Our pilots keep asking for a small racing frame. I want the bare frame of a 3.5-inch FPV quadcopter, sold as a kit; they add their own motors, electronics and battery. Plan on 3,000 kits a year at no more than $12 each to make. Built up, without propellers, it has to drop into a 140 x 140 x 50 mm box and weigh under 30 g. The whole aircraft must take off at 250 g, with a 120 g battery, a 35 g action camera, four 9 g motors and about 25 g of electronics.

What it must fit: motors on four M2 screws on a 9 mm circle, with a shaft clip underneath that needs a 4.5 mm opening; 89 mm propellers; a flight controller on a 25.5 mm square and a video unit on a 20 mm square, both M2; a 14 mm wide flight camera with M2 side screws and hand-set tilt; an action camera with one 5 mm lug on an M2 bolt. The video antenna has a 3 to 3.7 mm stem and should stand upright when the aircraft flies 45 degrees nose-down. The receiver antenna is a T with a 3 mm sleeve. Each motor pulls 4 N. Propellers should stay 1 mm clear of the frame at full throttle. A 50 N knock on a motor or on the nose shouldn't break anything, and the lens shouldn't be the first thing to hit.

We're a small shop that cuts flat parts and moulds small plastic ones. Our mill isn't cleared for carbon or glass-fibre sheet, and one person finishes and packs everything. If a target needs a material we can't cut, tell me plainly, and draw the parts so an outside cutter can take them over unchanged.

**Design reasoning**

## What the aircraft does to its frame

Four motors at 4 N give 16 N. On 250 g that is 64 m/s². The 120 g battery then pulls on the frame with 7.7 N and the 35 g action camera with 2.2 N.

Battery, action camera, motors and electronics come to 216 g. That leaves 34 g for frame, propellers and wiring, so the 30 g limit is real.

The hard cases are the 50 N knock on a motor and the propeller clearance under thrust. Both depend on the arms.

## How far apart the motors stand

I take a true X with 152 mm between opposite motors, which puts each motor 54 mm out and 54 mm ahead or behind. Neighbouring 89 mm propellers pass with 107.5 − 89 = 18.5 mm between tips. The tight place is the camera's side plates, which a front propeller passes by about 2.0 mm.

| Diagonal | Result |
|---|---|
| 145 mm | the propeller overlaps the same camera plate by 1 mm |
| 150 mm | clears by 1.1 mm at rest, which leaves nothing to spare under thrust |
| **152 mm** | clears by 2.0 mm at rest; outline 127 mm square |
| 170 mm | just fits the box, but the arm beyond the controller holes grows from 58 to 67 mm and bends 1.5 times as far |

## Arms: one piece or four

| Layout | Mass | Verdict |
|---|---|---|
| **Body, arms and pads in one plate** | 27 g frame | fewest parts to pack; a broken arm costs the whole plate |
| Four bolted arms | about 32 g: eight more screws (2 g) and a second clamping plate (2.7 g) | over 30 g, and more work per kit |

The plate is 3 mm thick with arms 4.5 mm wide, and 6.4 mm inside the brace. On each side a 3.4 mm brace ties the front arm to the rear one, 48.5 mm out from the centre. It steadies the arms against swinging sideways.

The section to watch is at the rear controller holes. The 25.5 mm square puts them on the arms' centrelines, 18 mm out. There a 2.2 mm hole leaves 3.05 mm towards the side window and 2.35 mm towards the notch beside the tail, or about 4.9 mm measured across the arm. An arm 4.7 mm wide would keep only 3.2 mm. Counting the arm alone, full thrust gives 4 × 58 / (4.9 × 3² / 6) = 32 MPa.

## The sheet we can cut, and what it costs in stiffness

| Sheet | Rise of a motor at 4 N | 50 N knock, just outside the brace | Verdict |
|---|---|---|---|
| Phenolic, 3 mm | 4 × 58³ / (3 × 8000 × 10.1) = 3.2 mm | 50 × 27.5 / 6.75 = 204 MPa, against a strength near 100 | light and cuttable here; too soft and too weak |
| Aluminium 6061, 2 mm throughout | 1.3 mm | 458 MPa, beyond its yield of about 276 | arms stay bent; frame about 32 g |
| **Carbon laminate, 3 mm** | 0.5 mm | 204 MPa, against about 600; the controller holes see more | our mill can't take it; an outside cutter must |

No sheet that we can cut will do, so the plates are carbon laminate, and every kit sold has them from an outside cutter. The sheet is 3K carbon and epoxy, with fibres at 45 degrees so that they run along the arms. The same outlines and thicknesses can be cut in-house in phenolic. **A phenolic frame is good for fitting and bench work, not for flight.** The $12 must be costed on the carbon plates.

## A box that guards the camera

Four bought standoffs, 23 mm long, join the bottom plate to a 2 mm top plate. Two 2 mm camera plates stand between them, 14.2 mm apart for the 14 mm camera. The camera's side screws run in level slots, so it slides 6.6 mm, and friction holds its tilt.

Each camera plate has a lower tab 0.04 mm longer than its slot, so it is pressed in and stands by itself during assembly. The upper tab has 0.05 mm of play lengthwise. All four slots are 2.25 mm wide, for sheet up to 2.2 mm thick. Their spare room lies outward, so the bay keeps its 14.2 mm, but thinner plates can lean past the upper chamfers until they are steered in. The shoulders stand 0.04 mm above the standoffs, so the front screws clamp them. A nib 0.3 mm ahead of the top plate's tip backs up the upper tab in a frontal hit.

The noses reach 40.6 mm ahead of centre, against 34.2 mm for the bottom plate's nose. Trimming them would win propeller clearance and lose lens protection.

## Soft parts for the things that break

The action camera's lug sits between two prongs 5 mm apart. The video antenna sits in a tube leaning back 45 degrees, which stands upright when the aircraft is 45 degrees nose-down. Two loops hold the receiver's T. Both holders are TPU, so they bend before a camera or antenna breaks.

Printing would mean 6,000 small parts a year to tend and clean, with one person on finishing. I have them moulded.

## Pieces and how they are made

| Piece | Count | Material | Process and what it asks |
|---|---|---|---|
| Bottom plate | 1 | carbon laminate, 3 mm | drilled and routed by the outside cutter; arms nest in the neighbours' gaps |
| Top plate | 1 | carbon laminate, 2 mm | routed by the same cutter; slot chamfers cut from below first |
| Camera plate | 2 | carbon laminate, 2 mm | routed by the same cutter; left and right alike; 1 mm reliefs in square corners |
| Camera mount | 1 | TPU | moulded; a side pin cores the bolt hole |
| Antenna holder | 1 | TPU | moulded with one slide; screw holes drilled after |
| Standoff | 4 | aluminium 6061-T6 | bought, knurled, M2 at both ends |
| Screws | 10 | stainless steel 304 | bought: six M2 x 8, four M2 x 6 |
| Lock nut | 2 | standard part | bought |
| Battery pad | 1 | firm EVA foam, 3 mm | bought die-cut and self-adhesive; packed loose |

The eight screws in the standoffs have a locking patch against motor vibration. The lower ones reach 6 − 3 = 3 mm into the thread, the upper ones 3.8 to 4 mm.

## Where boards and wires go

The bottom plate carries both board patterns and the top plate repeats the 20 mm one. The two front holes of that upper square also hold the action camera mount. Its screws stand 3.8 mm below the plate, enough for a tapped video unit, or for a 1 mm board and washer above the nuts.

Motor wires run along the arms, so the bottom plate's upper edges are broken by 0.25 mm. The video antenna's lead rises through the top plate's rear fork into the tube. The battery hangs under the bottom plate, with its strap through the two side windows. A hard landing could drive the lower screw heads into it and start a fire, so each box holds a firm foam pad, 34 x 56 mm and 3 mm thick. Our screw heads stand 1.3 mm under the plate, and an M2 cap screw from a pilot's board would stand 2 mm. The pad is holed to clear them all, leaves the strap's windows open and weighs about 1 g. The pilot sticks it on when fitting the battery, so it is left out of the model. A drop must show that it doesn't crush down to the heads.

## Building it and taking it apart

1. Push each lower screw up through the bottom plate and spin its standoff down by the knurl.
2. Press in both camera plates.
3. Separately, fix the camera mount to the top plate with two screws and nuts.
4. Lower this deck over the upper tabs, steered by hand into the 0.5 mm chamfers, and drive the two front screws.
5. Lay on the antenna holder and drive the last two.

Four screws free the deck for work on the boards. Changing a broken bottom plate means taking everything off it.

## Check against the brief

- **Fits for motors, boards and cameras:** met, with 2.2 mm holes on the 9 mm circle and on both board squares, a 4.5 mm clip opening, 14.2 mm for the 14 mm camera and 5 mm between soft prongs for the 5 mm lug.
- **Box, 140 x 140 x 50 mm:** met, at 127 x 127 x 42.9 mm standing on the lower screw heads, or 44.6 mm high on the battery pad.
- **Frame under 30 g:** met, at 27 g. That is 12.0 cm³ of plate at carbon's 1.6 g/cm³ plus 7.7 g of other parts. The battery pad makes it 28 g, and sheet a tenth over its thickness about 29.8 g.
- **Take-off at 250 g:** to be weighed. The frame, battery pad and listed load make 244 g, leaving 6 g for propellers, wiring and the battery's strap. Four propellers alone can use that up. Any excess must come off the plates, or the buyer be asked for a lighter battery or camera.
- **Thrust of 4 N a motor:** met in carbon, at 32 MPa and a rise of 0.5 mm. Phenolic would bear the stress, but its arms are too flexible to fly.
- **Propellers 1 mm clear at full throttle:** met by the sum. The gap is 2.0 mm at rest, or 1.8 mm with the camera plate as far out as its slots allow. Thrust tips the end of a carbon arm by 1.5 × 0.5 / 58 = 0.013 rad, which brings a propeller some 10 mm above it 0.1 mm nearer and leaves at least 1.7 mm. A 150 mm diagonal could leave only 0.8 mm. The first carbon frame is to be checked at full throttle.
- **50 N on a motor:** to be tested in carbon, above all at the controller holes. There the arm alone sees 50 × 58 / 7.35 = 395 MPa. At 4.7 mm wide it would see 50 × 58 / 4.8 = 604 MPa, about all that woven carbon bears. In phenolic an arm breaks.
- **50 N on the nose:** to be tested. If one lower tab took it all, its shear between the corner reliefs would be 50 / (4.1 × 2) = 6 MPa.
- **Lens not first to hit:** missed for a long lens at the front of the slot. The noses stand 13 mm ahead of its screws at the rear of the slot, but only 6.7 mm at the front. The slot must end further back, by an amount to be worked out from the longest lens at its worst tilt.
- **Video antenna upright at 45 degrees nose-down:** met. Its grip on 3 to 3.7 mm stems, and the loops' stretch over the 3 mm sleeve, are to be tested.
- **Outside cutter can take over:** met, but for the lower tabs' press, which is to be tried. Outlines and thicknesses stay, and the tab slots take any sheet up to 2.2 mm. Slots cut close to 2 mm sheet would have to follow each lot as measured. The lower tabs press on their length, whatever the sheet's thickness. Whether routing holds that 0.04 mm press isn't shown; trial cuts of tab and slot must settle it.
- **$12 a kit:** not costed. The one-piece bottom plate, nested sheet, bought standoffs and moulded holders serve it.
- **One person finishing and packing:** to be timed with the costing. Over some 250 working days it means 12 kits a day, each with 23 pieces to pack and an antenna holder to drill.

The model below doesn't have the shorter camera slot yet. That slot, the trial cuts and tests in carbon, the battery pad's drop, the take-off weight and the costing all hold up its release.

design.py (build123d, millimetres) builds the pieces and their assembly, and ends with product, the parts list, where each made piece names the folder of its shop programs. Its other words: bodies: what moves as one, the first standing still; joins: how the copies of a body hold; joints: a tree, each at 0 in the pose drawn; order: each copy with the way it comes from, and how far; part_of: the larger machine; carries: the load of its use; yearly: how many are made in a year; spec: the ratings, loads, sizes and flows of such a product; tools: tool points with their payload.

FILE: design.py
"""Crux35 frame kit: the bare frame of a 3.5-inch FPV quadcopter. X to its right, Y forward, Z up."""

import math

from build123d import *


# Outlines are lists of corners (x, y, radius); a symmetric one is given by its right half.

# Fasteners, all M2
THREAD_D = 2
THREAD_PITCH = 0.4
CLEAR_D = 2.2  # ISO 273, fine
HEAD_D, HEAD_H, HEAD_RIM, HEAD_FLAT_D = 3.5, 1.3, 0.25, 1.7
KEY_AF, KEY_DEPTH = 1.3, 0.9
TOP_SCREW_L = 8  # four, down into the standoffs
MOUNT_SCREW_L = 8  # two; 3.8 under the top plate takes a tapped video unit, or a 1 mm board and washer above the nuts
BOTTOM_SCREW_L = 6  # four, up into the standoffs
NUT_AF, NUT_HEX_H, NUT_H = 4, 1.6, 2.2  # nylon-insert nuts under the top plate
NUT_COLLAR_D, NUT_COLLAR_CHAMFER = 3.8, 0.3

# Standard faces
WHEELBASE = 152  # motor to motor, on the diagonal
ARM_ANGLE = 45  # true X
MOTOR_PCD, MOTOR_HOLE_ANGLE = 9, 45  # 1404 motor: 4 x M2, turned to the arm
MOTOR_CLIP_D = 4.5  # clears the clip on the motor's shaft
CONTROLLER_PITCH = 25.5  # flight controller: 25.5 x 25.5, M2
VIDEO_PITCH = 20  # video unit: 20 x 20, M2, stacked on the bottom plate or hung under the top plate
CAMERA_BAY = 14.2  # nano flight camera, 14 wide

# Standoffs: bought, knurled aluminium, M2 female at both ends
STANDOFF_D, STANDOFF_L = 3.8, 23
STANDOFF_CHAMFER = 0.2
KNURL_MARGIN, KNURL_DEPTH = 1.5, 0.12  # plain land at each end; depth of the diamond knurl
KNURL_TEETH, KNURL_ROWS, KNURL_ROW_PITCH = 12, 21, 0.9
KNURL_TOOTH = ((2 * KNURL_DEPTH, 0.9), (0, 0.3))  # root and crest: depth under the outside, width; twice as long as wide
TAP_DRILL_D = THREAD_D - THREAD_PITCH
TAP_DEPTH, TAP_DRILL_DEPTH = 5, 6.5
DRILL_ANGLE = 118
FRONT_POST = (9, 21)
REAR_POST = (10, -24.5)

# Bottom plate
BOTTOM_T = 3
EDGE_BREAK = 0.25  # upper edge of both plates' outlines and of the bottom plate's windows, where wires lie
ARM_W = 4.5
ARM_ROOT_W = 6.4  # wider inside the brace, round the controller holes
BRACE_MEETS = 48.5  # along the arm, from the centre
BRACE_BLEND_R = 1.5
BRACE_KNEE = (19.8, 0, BRACE_BLEND_R)
PAD = [(0, 14.8, 2.3), (4.3, 7.6, 5), (7.1, 5.1, 0.7), (4.7, 0.3, 8), (7.2, -5.6, 2.4), (ARM_W / 2, -8.2, 1.3)]  # tip to neck: across and along the arm, from the motor's axis
OVAL_AT, OVAL_W, OVAL_SIDE_R, OVAL_END_R = 6.7, 3.2, 3.75, 1.1  # opening in the pad's nose
NOSE_IN_X, NOSE_OUT_X, NOSE_Y, NOSE_ROOT_R = 4.7, 11.9, 34.2, 2.2
NOSE = [(NOSE_IN_X, 21.4, 2.5), (NOSE_IN_X, NOSE_Y, 1.2), (11.3, NOSE_Y, 1.2), (NOSE_OUT_X, 29, 10)]
TAIL_ROOT_X, TAIL_ROOT_R = 10.3, 1.9
TAIL = [(TAIL_ROOT_X, -21, 2), (13.8, -23.7, 1.5), (7.3, -31.9, 1.9)]
TAIL_NOTCH = (0, -15.5, 1.7)
WAIST = (8, 6.3, 1)  # side of the body, inside the brace
ARM_ROOT_AT, ARM_ROOT_R = 16, 5  # along the arm, where it flares into the body
BRACE_INNER_KNEE = (16, 0, 3)
BRACE_WINDOW_TIP, BRACE_WINDOW_R = 32.5, 1  # along the arm
CENTRE_HOLE_D = 7.5
FRONT_WINDOW = [(2.2, 18.8, 1.9), (6.5, 18.8, 2.1), (6.5, 10.3, 3), (2.2, 4.8, 1)]
REAR_WINDOW = [(4.4, -7.3, 1), (6.5, -16.8, 1.2)]
REAR_WINDOW_CUSP = (0, -14.5, 4)

# Top plate
TOP_T = 2
TOP_NOSE_Y = 30.3
TOP_OUTLINE = [(4.3, 21.2, 1.5), (5.7, TOP_NOSE_Y, 1), (11.1, TOP_NOSE_Y, 1.2), (12, 16, 10), (13.6, 7.6, 3.3), (5.7, 0.9, 3.2),
               (13.7, -8.6, 3.3), (11.5, -19.8, 5), (13.4, -24.9, 2.5), (7.5, -31, 1.2), (6.5, -26, 3), (8, -21, 5), (4.4, -9.6, 1)]
# The rear fork stays open under the antenna holder
TOP_FORK_CUSP = (0, -13.8, 2.8)
TOP_HOLE_Y, TOP_HOLE_D = -2.9, 7.5
VENT_END_Y = 16  # under the mount
MIDDLE_VENT_Y, MIDDLE_VENT_W = 4, 3
SIDE_VENT_X, SIDE_VENT_Y, SIDE_VENT_W = 5.7, 4.5, 2.3

# Camera plates: (y, height over the bottom plate, radius)
SIDE_T, SIDE_T_MAX = 2, 2.2  # the slots take the thickest sheet allowed, with the spare room outward
SIDE_REAR_Y, SIDE_FRONT_Y = 23.7, 34
LOWER_TAB = (26.8, 31.5)  # from y, to y
UPPER_TAB = (25, 28.4)
TAB_PLAY = 0.05  # of a tab in its slot
TAB_PRESS = 0.04  # the lower tab is this much longer than its slot
SHOULDER_NIP = 0.04  # the shoulders stand over the standoffs, so that the front screws clamp the plate
LOWER_SLOT_LEAD, UPPER_SLOT_LEAD = 0.3, 0.5  # chamfer at the mouth of each slot
SLOT_LEAD_R = 0.5  # in the chamfer's corners
TAB_SHORT = 0.2  # a tab ends under the plate's far face
TAB_LEAD = 0.4  # rounds the tips of the tabs
RELIEF_D, RELIEF_IN = 1, 0.2  # drilled in each square inside corner
NIB_Y = (TOP_NOSE_Y + 0.3, 33.8)  # stands before the top plate's tip
SIDE_NOSE = [(SIDE_FRONT_Y, 7.6, 1.2), (40.1, 8.7, 1), (41.5, 16.8, 11), (NIB_Y[1], 24, 1)]
UPPER_WINDOW = [(29.5, 15.3, 1), (37.7, 15.3, 1), (34.6, 21.2, 4.5), (29.5, 21.2, 1)]
LOWER_WINDOW = [(27, 1.7, 1), (32, 1.7, 1), (32, 5.8, 1.5), (27, 10.2, 1)]
REAR_SLOT_AT, REAR_SLOT = (26.4, 18.7), (4.2, 2.2)  # upper end
CAMERA_SLOT_AT, CAMERA_SLOT = (30.7, 11.8), (8.6, 2.2)  # the camera's M2 side screw

SOFT_CLEAR_D = 2.4  # ISO 273, medium
SOFT_EDGE_R = 0.4  # upper edges

# Action camera mount
FLANGE_T, PAD_T = 2.2, 3.2
RAMP_Y = (14.3, 15.5)
EAR_R = 2.8
MOUNT_REAR_Y = 9.8
MOUNT_FRONT = [(4.2, 22.3, 1), (6.2, 29.7, 0.8), (10.8, 29.7, 0.8)]
EAR_BLEND_R = 1.5
COUNTERBORE_D = 4.2
PRONG_T, PRONG_GAP = 2.8, 5
PRONG_AT, PRONG_R = (18.8, 10.2), 3.4  # y, height over the top plate
PRONG_HOLE_D = 2.4  # M2 tilt bolt

# Antenna holder: y from its screws
BAR_T, BAR_W = 2, 6
TUBE_D, TUBE_BORE = 6, 3.8
GRIP_D = 2.8  # inside the tube's ribs, which squeeze a video antenna's stem of 3 to 3.7
RIBS, RIB_R, RIB_START, RIB_LEAD = 3, 0.6, 5, 2  # they begin under the mouth, with a cone
TUBE_FOOT_Y, TUBE_L, TUBE_LEAN = 5.4, 15, 45
SADDLE_W, SADDLE_REAR_Y = 4.2, -2.4
TONGUE_W, TONGUE_Y, TONGUE_BLEND_R = 5.4, 4.8, 1.5  # blends the tube's foot into the bar
LOOP_X, LOOP_W = 5.3, 4
LOOP_Y, LOOP_D, LOOP_BORE = -8.3, 5, 2.8  # they bend aside and stretch over the 3 mm sleeve of the receiver's T antenna
LOOP_Z, LOOP_NECK_R = 2.4, 1.5
BAR_BLEND_R = 1

# Levels: the frame stands on the heads of its lower screws
BOTTOM_Z = HEAD_H
FLOOR_Z = BOTTOM_Z + BOTTOM_T
TOP_Z = FLOOR_Z + STANDOFF_L
DECK_Z = TOP_Z + TOP_T
SIDE_X = (CAMERA_BAY + SIDE_T) / 2
SLOT_X = (CAMERA_BAY + SIDE_T_MAX) / 2


def pair(x, y):
    """A place on the left and on the right."""
    return [(-x, y), (x, y)]


FRONT_POSTS, REAR_POSTS = pair(*FRONT_POST), pair(*REAR_POST)
POSTS = FRONT_POSTS + REAR_POSTS
MOUNT_EARS = pair(VIDEO_PITCH / 2, VIDEO_PITCH / 2)
TUBE_MOUTH = Plane((0, TUBE_FOOT_Y, 0), x_dir=(1, 0, 0)).rotated((TUBE_LEAN, 0, 0)).offset(TUBE_L)


def rounded(corners):
    """The face inside a list of corners."""
    with BuildSketch() as face:
        with BuildLine():
            FilletPolyline([c[:2] for c in corners], radius=[c[2] for c in corners], close=True)
        make_face()
    return face.sketch


def both_halves(half):
    """The corners of a right half, then those of the left half on the way back."""
    return half + [(-x, y, r) for x, y, r in reversed(half) if x]


def to_rear(corners):
    """Corners of the front half, as they follow in the rear half."""
    return [(x, -y, r) for x, y, r in reversed(corners)]


def on_arm(across, along, radius):
    """A corner on the front right arm; across counts toward the brace."""
    c, s = math.cos(math.radians(ARM_ANGLE)), math.sin(math.radians(ARM_ANGLE))
    return (along * c + across * s, along * s - across * c, radius)


def arm_root(x, radius):
    """The corner where the front right arm's free edge reaches x."""
    angle = math.radians(ARM_ANGLE)
    return (x, x * math.tan(angle) + ARM_W / 2 / math.cos(angle), radius)


MOTORS = [(x, side * y) for side in (1, -1) for x, y in pair(*on_arm(0, WHEELBASE / 2, 0)[:2])]


def tab_slot(tab, end_play, lead):
    """The room for a camera plate's tab, on the centre line: a slot with relieved corners, which runs up from its chamfered mouth at Z0."""
    width, length = SIDE_T_MAX + TAB_PLAY, tab[1] - tab[0] + end_play
    with BuildPart() as slot:
        with BuildSketch():
            with Locations((0, sum(tab) / 2)):
                Rectangle(width, length)
                with GridLocations(width - 2 * RELIEF_IN, length - 2 * RELIEF_IN, 2, 2):
                    Circle(RELIEF_D / 2)
        extrude(amount=BOTTOM_T)
        with BuildSketch():
            with Locations((0, sum(tab) / 2)):
                RectangleRounded(width + 2 * lead, length + 2 * lead, SLOT_LEAD_R + lead)
        extrude(amount=lead, taper=45)
    return slot.part


def pad_openings():
    """The holes of a motor pad, about the motor's axis, with the nose toward +X."""
    with BuildSketch() as oval:
        for side, mode in ((1, Mode.ADD), (-1, Mode.INTERSECT)):
            with Locations((OVAL_AT, side * (OVAL_SIDE_R - OVAL_W / 2))):
                Circle(OVAL_SIDE_R, mode=mode)
        tips = oval.vertices().sort_by(Axis.X)
        fillet([tips[0], tips[-1]], OVAL_END_R)
    with BuildSketch() as openings:
        add(oval.sketch)
        Circle(MOTOR_CLIP_D / 2)
        with PolarLocations(MOTOR_PCD / 2, 4, start_angle=MOTOR_HOLE_ANGLE):
            Circle(CLEAR_D / 2)
    return openings.sketch


def make_bottom_plate():
    """Body, four arms, two braces and four motor pads in one piece."""
    pad = [(-u, v, r) for u, v, r in reversed(PAD) if u] + PAD
    arm = [on_arm(u, WHEELBASE / 2 + v, r) for u, v, r in pad] + [on_arm(ARM_W / 2, BRACE_MEETS, BRACE_BLEND_R)]
    outline = (NOSE + [arm_root(NOSE_OUT_X, NOSE_ROOT_R)] + arm + [BRACE_KNEE]
               + to_rear([arm_root(TAIL_ROOT_X, TAIL_ROOT_R)] + arm) + TAIL + [TAIL_NOTCH])
    root_edge = ARM_ROOT_W - ARM_W / 2
    window = [WAIST, on_arm(root_edge, ARM_ROOT_AT, ARM_ROOT_R), on_arm(root_edge, BRACE_WINDOW_TIP, BRACE_WINDOW_R)]
    with BuildPart() as plate:
        with BuildSketch():
            add(rounded(both_halves(outline)))
        extrude(amount=BOTTOM_T)
        with BuildSketch():  # windows
            add(rounded(window + [BRACE_INNER_KNEE] + to_rear(window)))
            add(rounded(FRONT_WINDOW))
            mirror(about=Plane.YZ)
            add(rounded(both_halves(REAR_WINDOW + [REAR_WINDOW_CUSP])))
            Circle(CENTRE_HOLE_D / 2)
        extrude(amount=BOTTOM_T, mode=Mode.SUBTRACT)
        chamfer(plate.faces().sort_by(Axis.Z)[-1].edges(), EDGE_BREAK)
        with BuildSketch():  # motor faces
            with PolarLocations(WHEELBASE / 2, 4, start_angle=ARM_ANGLE):
                add(pad_openings())
        extrude(amount=BOTTOM_T, mode=Mode.SUBTRACT)
        with BuildSketch():  # board patterns and standoff holes
            for pitch in (CONTROLLER_PITCH, VIDEO_PITCH):
                with GridLocations(pitch, pitch, 2, 2):
                    Circle(CLEAR_D / 2)
            with Locations(POSTS):
                Circle(CLEAR_D / 2)
        extrude(amount=BOTTOM_T, mode=Mode.SUBTRACT)
        with Locations([Location((x, y, BOTTOM_T), (0, 180, 0)) for x, y in pair(SLOT_X, 0)]):  # the camera plates are pressed in from above
            add(tab_slot(LOWER_TAB, -TAB_PRESS, LOWER_SLOT_LEAD), mode=Mode.SUBTRACT)
    return plate.part


def make_top_plate():
    """Waisted deck, forked in front for the camera and at the rear for the antenna lead."""
    with BuildPart() as plate:
        with BuildSketch():
            add(rounded(both_halves(TOP_OUTLINE + [TOP_FORK_CUSP])))
        extrude(amount=TOP_T)
        with BuildSketch():  # vents over the video unit
            with Locations((0, TOP_HOLE_Y)):
                Circle(TOP_HOLE_D / 2)
            with Locations((0, (MIDDLE_VENT_Y + VENT_END_Y) / 2)):
                SlotOverall(VENT_END_Y - MIDDLE_VENT_Y, MIDDLE_VENT_W, rotation=90)
            with Locations(pair(SIDE_VENT_X, (SIDE_VENT_Y + VENT_END_Y) / 2)):
                SlotOverall(VENT_END_Y - SIDE_VENT_Y, SIDE_VENT_W, rotation=90)
        extrude(amount=TOP_T, mode=Mode.SUBTRACT)
        chamfer(plate.faces().sort_by(Axis.Z)[-1].outer_wire().edges(), EDGE_BREAK)
        with BuildSketch():  # video unit's pattern and standoff holes
            with GridLocations(VIDEO_PITCH, VIDEO_PITCH, 2, 2):
                Circle(CLEAR_D / 2)
            with Locations(POSTS):
                Circle(CLEAR_D / 2)
        extrude(amount=TOP_T, mode=Mode.SUBTRACT)
        with Locations(pair(SLOT_X, 0)):  # the camera plates slip in from below
            add(tab_slot(UPPER_TAB, TAB_PLAY, UPPER_SLOT_LEAD), mode=Mode.SUBTRACT)
    return plate.part


def make_camera_plate():
    """Cheek of the camera bay, lying flat: X is forward, Y is up from the bottom plate."""
    low, high, nib = TAB_SHORT - BOTTOM_T, STANDOFF_L + TOP_T - TAB_SHORT, STANDOFF_L + TOP_T
    shoulder = STANDOFF_L + SHOULDER_NIP
    outline = [(SIDE_REAR_Y, 0, 0), (LOWER_TAB[0], 0, 0), (LOWER_TAB[0], low, TAB_LEAD), (LOWER_TAB[1], low, TAB_LEAD), (LOWER_TAB[1], 0, 0),
               (SIDE_FRONT_Y, 0, 0), *SIDE_NOSE, (NIB_Y[1], nib, TAB_LEAD), (NIB_Y[0], nib, TAB_LEAD), (NIB_Y[0], shoulder, 0),
               (UPPER_TAB[1], shoulder, 0), (UPPER_TAB[1], high, TAB_LEAD), (UPPER_TAB[0], high, TAB_LEAD), (UPPER_TAB[0], shoulder, 0),
               (SIDE_REAR_Y, shoulder, 0)]
    reliefs = [(LOWER_TAB[0] - RELIEF_IN, -RELIEF_IN), (LOWER_TAB[1] + RELIEF_IN, -RELIEF_IN),
               *[(y, shoulder + RELIEF_IN) for y in (UPPER_TAB[0] - RELIEF_IN, UPPER_TAB[1] + RELIEF_IN, NIB_Y[0] - RELIEF_IN)]]
    with BuildPart() as plate:
        with BuildSketch():
            add(rounded(outline))
        extrude(amount=SIDE_T)
        with BuildSketch():  # windows and the camera's slot
            add(rounded(UPPER_WINDOW))
            add(rounded(LOWER_WINDOW))
            with Locations(REAR_SLOT_AT):
                SlotOverall(*REAR_SLOT, rotation=90)
            with Locations(CAMERA_SLOT_AT):
                SlotOverall(*CAMERA_SLOT)
        extrude(amount=SIDE_T, mode=Mode.SUBTRACT)
        with BuildSketch():  # reliefs let the shoulders seat
            with Locations(reliefs):
                Circle(RELIEF_D / 2)
        extrude(amount=SIDE_T, mode=Mode.SUBTRACT)
    return plate.part


def make_standoff():
    """Knurled post, tapped M2 at both ends, with countersunk mouths."""
    point = TAP_DRILL_D / 2 / math.tan(math.radians(DRILL_ANGLE / 2))
    outside, root, middle = STANDOFF_D / 2, STANDOFF_D / 2 - KNURL_DEPTH, STANDOFF_L / 2
    with BuildPart() as tooth:
        for depth, width in KNURL_TOOTH:
            with BuildSketch(Plane.YZ.offset(outside - depth)):
                Polygon((-width / 2, 0), (0, -width), (width / 2, 0), (0, width), align=None)
        loft()
    with BuildPart() as post:
        with BuildSketch(Plane.XZ):
            with BuildLine():
                Polyline((0, middle), (0, TAP_DRILL_DEPTH + point), (TAP_DRILL_D / 2, TAP_DRILL_DEPTH), (TAP_DRILL_D / 2, TAP_DEPTH),
                         (THREAD_D / 2, TAP_DEPTH), (THREAD_D / 2, STANDOFF_CHAMFER), (THREAD_D / 2 + STANDOFF_CHAMFER, 0),
                         (outside - STANDOFF_CHAMFER, 0), (outside, STANDOFF_CHAMFER), (outside, KNURL_MARGIN), (root, KNURL_MARGIN),
                         (root, middle), close=True)
            make_face()
        revolve(axis=Axis.Z)
        mirror(about=Plane.XY.offset(middle))
        rows = [Location((0, 0, middle + (k - KNURL_ROWS // 2) * KNURL_ROW_PITCH), (0, 0, (k + 0.5) * 180 / KNURL_TEETH)) for k in range(KNURL_ROWS)]
        with Locations(rows), PolarLocations(0, KNURL_TEETH):
            add(tooth.part)
    return post.part


def make_camera_mount():
    """Soft base on four screws, with two prongs for the action camera's lug."""
    ear_x, ear_y = MOUNT_EARS[1]
    with BuildPart() as mount:
        with BuildSketch() as base:
            add(rounded(both_halves(MOUNT_FRONT + [(ear_x + EAR_R, ear_y, 0), (ear_x, MOUNT_REAR_Y, 0)])))
            with Locations(MOUNT_EARS):
                Circle(EAR_R)
            fillet(base.vertices().filter_by(lambda v: abs(v.Y - MOUNT_REAR_Y) < 0.01 and abs(v.X) < ear_x), EAR_BLEND_R)
        extrude(amount=PAD_T)
        with BuildSketch(Plane.YZ):  # down a ramp to the rear flange
            Polygon((0, FLANGE_T), (RAMP_Y[0], FLANGE_T), (RAMP_Y[1], PAD_T), (0, PAD_T), align=None)
        extrude(amount=2 * ear_x, both=True, mode=Mode.SUBTRACT)
        upper = mount.edges().filter_by(lambda e: e.bounding_box().min.Z > FLANGE_T - 0.01)
        fillet(upper.filter_by(lambda e: e.length < 2 * ear_x), SOFT_EDGE_R)  # the rim, not the ramp's two creases
        with BuildSketch(Plane.YZ.offset(PRONG_GAP / 2), Plane.YZ.offset(-PRONG_GAP / 2 - PRONG_T)):
            with BuildLine():
                foot = Line((RAMP_Y[0], FLANGE_T), (PRONG_AT[0] + PRONG_R, FLANGE_T))
                front = Line(foot @ 1, (PRONG_AT[0] + PRONG_R, PRONG_AT[1]))
                reach = Vector(PRONG_AT) - foot @ 0
                lean = math.degrees(math.asin(PRONG_R / reach.length) - math.atan2(reach.X, reach.Y))
                crown = CenterArc(PRONG_AT, PRONG_R, 0, 180 + lean)
                Line(crown @ 1, foot @ 0)
            make_face()
        prongs = extrude(amount=PRONG_T, mode=Mode.PRIVATE)
        add(prongs.fillet(SOFT_EDGE_R, prongs.edges().filter_by(Plane.YZ).filter_by(lambda e: e.center().Z > PAD_T)))
        with BuildSketch(Plane.YZ):
            with Locations(PRONG_AT):
                Circle(PRONG_HOLE_D / 2)
        extrude(amount=PRONG_GAP / 2 + PRONG_T, both=True, mode=Mode.SUBTRACT)
        with Locations([(x, y, PAD_T) for x, y in FRONT_POSTS]):
            CounterBoreHole(SOFT_CLEAR_D / 2, COUNTERBORE_D / 2, PAD_T - FLANGE_T)
        with Locations([(x, y, FLANGE_T) for x, y in MOUNT_EARS]):
            Hole(SOFT_CLEAR_D / 2)
    return mount.part


def make_antenna_holder():
    """Soft bridge over the rear fork: a leaning tube for the video antenna, two loops for the receiver's."""
    through = TUBE_L + TUBE_D
    with BuildPart() as rib:
        with BuildSketch(Plane.XZ):
            Polygon((0, -RIB_START), (0, -through), (RIB_R, -through), (RIB_R, -RIB_START - RIB_LEAD), align=None)
        revolve(axis=Axis.Z)
    with BuildPart() as holder:
        with BuildSketch(Plane.XY.offset(BAR_T)) as bar:
            SlotCenterToCenter(2 * REAR_POST[0], BAR_W)
            with Locations(pair(LOOP_X, LOOP_Y / 2)):
                Rectangle(LOOP_W, -LOOP_Y)
            Rectangle(TONGUE_W, TONGUE_Y, align=(Align.CENTER, Align.MIN))
            fillet(bar.vertices().filter_by(lambda v: abs(v.Y - BAR_W / 2) < 0.01 and abs(v.X) < TONGUE_W), TONGUE_BLEND_R)
            fillet(bar.vertices().filter_by(lambda v: abs(v.Y + BAR_W / 2) < 0.01 and abs(v.X) < REAR_POST[0] - 0.01), BAR_BLEND_R)
        extrude(amount=-2 * BAR_T)  # cut off at Z0 with the tube
        with BuildSketch(*[Plane.YZ.offset(x) for x in (-LOOP_X, LOOP_X)]):  # loops
            with Locations((LOOP_Y, LOOP_Z)):
                Circle(LOOP_D / 2)
        extrude(amount=LOOP_W / 2, both=True)
        top = holder.faces().filter_by(Plane.XY).sort_by(Axis.Z)[-1]
        fillet(top.edges().group_by(Axis.Y)[0], LOOP_NECK_R)
        top = holder.faces().filter_by(Plane.XY).sort_by(Axis.Z)[-1]
        fillet(top.edges() - top.edges().group_by(Axis.Y)[0], SOFT_EDGE_R)  # runs on round the loops
        with BuildSketch(Plane.YZ):  # saddle under the tube
            rise = (TUBE_FOOT_Y - SADDLE_REAR_Y) / math.tan(math.radians(TUBE_LEAN))
            Polygon((SADDLE_REAR_Y, 0), (TUBE_FOOT_Y, 0), (SADDLE_REAR_Y, rise), align=None)
        extrude(amount=SADDLE_W / 2, both=True)
        with BuildSketch(TUBE_MOUTH):
            Circle(TUBE_D / 2)
        extrude(amount=-through)
        with BuildSketch(TUBE_MOUTH):
            Circle(TUBE_BORE / 2)
        extrude(amount=-through, mode=Mode.SUBTRACT)
        with Locations(TUBE_MOUTH), PolarLocations(GRIP_D / 2 + RIB_R, RIBS, start_angle=-90):
            add(rib.part)
        split(bisect_by=Plane.XY)
        with BuildSketch(Plane.YZ):
            with Locations((LOOP_Y, LOOP_Z)):
                Circle(LOOP_BORE / 2)
        extrude(amount=LOOP_X + LOOP_W, both=True, mode=Mode.SUBTRACT)
        with Locations([(x, 0, BAR_T) for x, _ in REAR_POSTS]):
            Hole(SOFT_CLEAR_D / 2)
    return holder.part


def button_screw(length):
    """Button head socket screw M2; the origin is under its head."""
    tip = THREAD_PITCH * 0.6
    with BuildPart() as screw:
        with BuildSketch(Plane.XZ):
            with BuildLine():
                Polyline((HEAD_FLAT_D / 2, HEAD_H), (0, HEAD_H), (0, -length), (THREAD_D / 2 - tip, -length), (THREAD_D / 2, tip - length),
                         (THREAD_D / 2, 0), (HEAD_D / 2, 0), (HEAD_D / 2, HEAD_RIM))
                RadiusArc((HEAD_FLAT_D / 2, HEAD_H), (HEAD_D / 2, HEAD_RIM), HEAD_D / 2)
            make_face()
        revolve(axis=Axis.Z)
        with BuildSketch(Plane.XY.offset(HEAD_H)):
            RegularPolygon(KEY_AF / 2, 6, major_radius=False)
        extrude(amount=-KEY_DEPTH, mode=Mode.SUBTRACT)
    return screw.part


def make_top_screw():
    return button_screw(TOP_SCREW_L)


def make_mount_screw():
    return button_screw(MOUNT_SCREW_L)


def make_bottom_screw():
    return button_screw(BOTTOM_SCREW_L)


def make_lock_nut():
    """Nylon-insert nut M2, standing on the face that bears."""
    with BuildPart() as nut:
        with BuildSketch():
            RegularPolygon(NUT_AF / 2, 6, major_radius=False, rotation=30)
        extrude(amount=NUT_HEX_H)
        with BuildSketch(Plane.XY.offset(NUT_HEX_H)):
            Circle(NUT_COLLAR_D / 2)
        extrude(amount=NUT_H - NUT_HEX_H)
        chamfer(nut.edges().sort_by(Axis.Z)[-1], NUT_COLLAR_CHAMFER)
        Hole(THREAD_D / 2)
    return nut.part


if __name__ == "__main__":
    camera_plate, standoff = make_camera_plate(), make_standoff()
    top_screw, mount_screw, bottom_screw, lock_nut = make_top_screw(), make_mount_screw(), make_bottom_screw(), make_lock_nut()
    assembly = Compound(children=[
        Location((0, 0, BOTTOM_Z)) * make_bottom_plate(),  # Bottom plate-1
        *[Location((x, y, FLOOR_Z)) * standoff for x, y in POSTS],  # Standoff
        *[Location((x, y, BOTTOM_Z), (180, 0, 0)) * bottom_screw for x, y in POSTS],  # Bottom screw
        *[Location(Plane((x - SIDE_T / 2, 0, FLOOR_Z), (0, 1, 0), (1, 0, 0))) * camera_plate for x in (-SIDE_X, SIDE_X)],  # Camera plate
        Location((0, 0, TOP_Z)) * make_top_plate(),  # Top plate-1
        Location((0, 0, DECK_Z)) * make_camera_mount(),  # Camera mount-1
        Location((0, REAR_POST[1], DECK_Z)) * make_antenna_holder(),  # Antenna holder-1
        *[Location((x, y, DECK_Z + FLANGE_T)) * top_screw for x, y in FRONT_POSTS],  # Top screw
        *[Location((x, y, DECK_Z + BAR_T)) * top_screw for x, y in REAR_POSTS],  # Top screw
        *[Location((x, y, DECK_Z + FLANGE_T)) * mount_screw for x, y in MOUNT_EARS],  # Mount screw
        *[Location((x, y, TOP_Z), (180, 0, 0)) * lock_nut for x, y in MOUNT_EARS],  # Lock nut
    ])

LAMINATE = "3K carbon fibre and epoxy laminate, fibres at 45 deg to X"  # along the arms; cut outside
SOFT = "TPU"
CARBON, RED = "#414448 plastic", "#f2281c plastic"
UP, DOWN = [0, 0, 1], [0, 0, -1]
THRUST = 4  # N, an estimate for one 1404 motor with a 3.5-inch propeller on four cells
ACTION_CAMERA_KG, BATTERY_KG = 0.035, 0.12
TAKE_OFF_KG = 0.25
PULL_OUT = 4 * THRUST / TAKE_OFF_KG  # m/s2 at full throttle


def m2(male, start, end):
    return {"male": male, "d": THREAD_D, "pitch": THREAD_PITCH, "from": [0, 0, start], "to": [0, 0, end]}


def bought_screw(length, patched):
    """Screws in the standoffs have a locking patch against the motors' vibration."""
    name = f"button head socket screw M2 x {length}" + (", with thread-locking patch" if patched else "")
    return {"bought": name, "material": "stainless steel 304", "finish": "stainless steel", "threads": [m2(True, 0, -length)]}


def copies(name, *numbers):
    return [f"{name}-{n}" for n in numbers]


product = {
    "name": "Crux35 3.5-inch FPV racing drone frame",
    "yearly": 3000,
    "part_of": "3.5-inch FPV quadcopter",
    "pieces": {
        "Bottom plate": {"folder": "bottom_plate", "material": LAMINATE, "finish": CARBON},
        "Top plate": {"folder": "top_plate", "material": LAMINATE, "finish": CARBON},
        "Camera plate": {"folder": "camera_plate", "material": LAMINATE, "finish": CARBON},
        "Standoff": {"bought": f"knurled round standoff M2 x {STANDOFF_L}, female-female, outside {STANDOFF_D}, aluminium",
                     "material": "aluminium 6061-T6", "finish": "black anodised",
                     "threads": [m2(False, 0, TAP_DEPTH), m2(False, STANDOFF_L, STANDOFF_L - TAP_DEPTH)]},
        "Camera mount": {"folder": "camera_mount", "material": SOFT, "finish": RED},
        "Antenna holder": {"folder": "antenna_holder", "material": SOFT, "finish": RED},
        "Top screw": bought_screw(TOP_SCREW_L, patched=True),
        "Mount screw": bought_screw(MOUNT_SCREW_L, patched=False),
        "Bottom screw": bought_screw(BOTTOM_SCREW_L, patched=True),
        "Lock nut": {"bought": "ISO10511 M2"},
    },
    "bodies": {"frame": ["Bottom plate-1"]},
    "joins": [[plate, "Bottom plate-1", "press"] for plate in copies("Camera plate", 1, 2)],
    "joints": [],
    "order": [
        {"put": ["Bottom plate-1"]},
        # Post by post: the screw, held on its driver, is the pilot; the standoff is gripped by its knurl and spun down on it.
        *[step for n in (1, 2, 3, 4) for step in ({"put": copies("Bottom screw", n), "from": DOWN, "travel": 12},
                                                  {"put": copies("Standoff", n), "from": UP, "travel": 10})],
        # Pressed home, the camera plates stand by themselves until they are steered into the deck's chamfered slots.
        *[{"put": [plate], "from": UP, "travel": 30} for plate in copies("Camera plate", 1, 2)],
        {"group": "deck", "steps": [
            {"put": ["Top plate-1"]},
            {"put": ["Camera mount-1"], "from": UP, "travel": 10},
            {"put": copies("Mount screw", 1, 2), "from": UP, "travel": 22},
            {"put": copies("Lock nut", 1, 2), "from": DOWN, "travel": 10},
        ]},
        {"put": ["@deck"], "from": UP, "travel": 20},
        {"put": copies("Top screw", 1, 2), "from": UP, "travel": 22},
        {"put": ["Antenna holder-1"], "from": UP, "travel": 20},
        {"put": copies("Top screw", 3, 4), "from": UP, "travel": 22},
    ],
    "tools": [{"on": "Camera mount-1", "at": [0, PRONG_AT[0], DECK_Z + PRONG_AT[1]], "payload_kg": ACTION_CAMERA_KG}],
    "carries": [{"on": ["Camera mount-1"], "newtons": round(ACTION_CAMERA_KG * PULL_OUT, 1)},
                {"on": ["Bottom plate-1"], "newtons": round(BATTERY_KG * PULL_OUT, 1)}],
    "spec": {
        "grams": 27,
        "mates": [["Bottom plate-1", f"holes {CONTROLLER_PITCH}"], ["Bottom plate-1", f"holes {VIDEO_PITCH}"],
                  ["Bottom plate-1", f"PCD {MOTOR_PCD}"], ["Top plate-1", f"holes {VIDEO_PITCH}"]],
        "loads": [{"on": "Bottom plate-1", "newtons": THRUST, "way": UP, "at": [x, y, FLOOR_Z]} for x, y in MOTORS],
    },
}
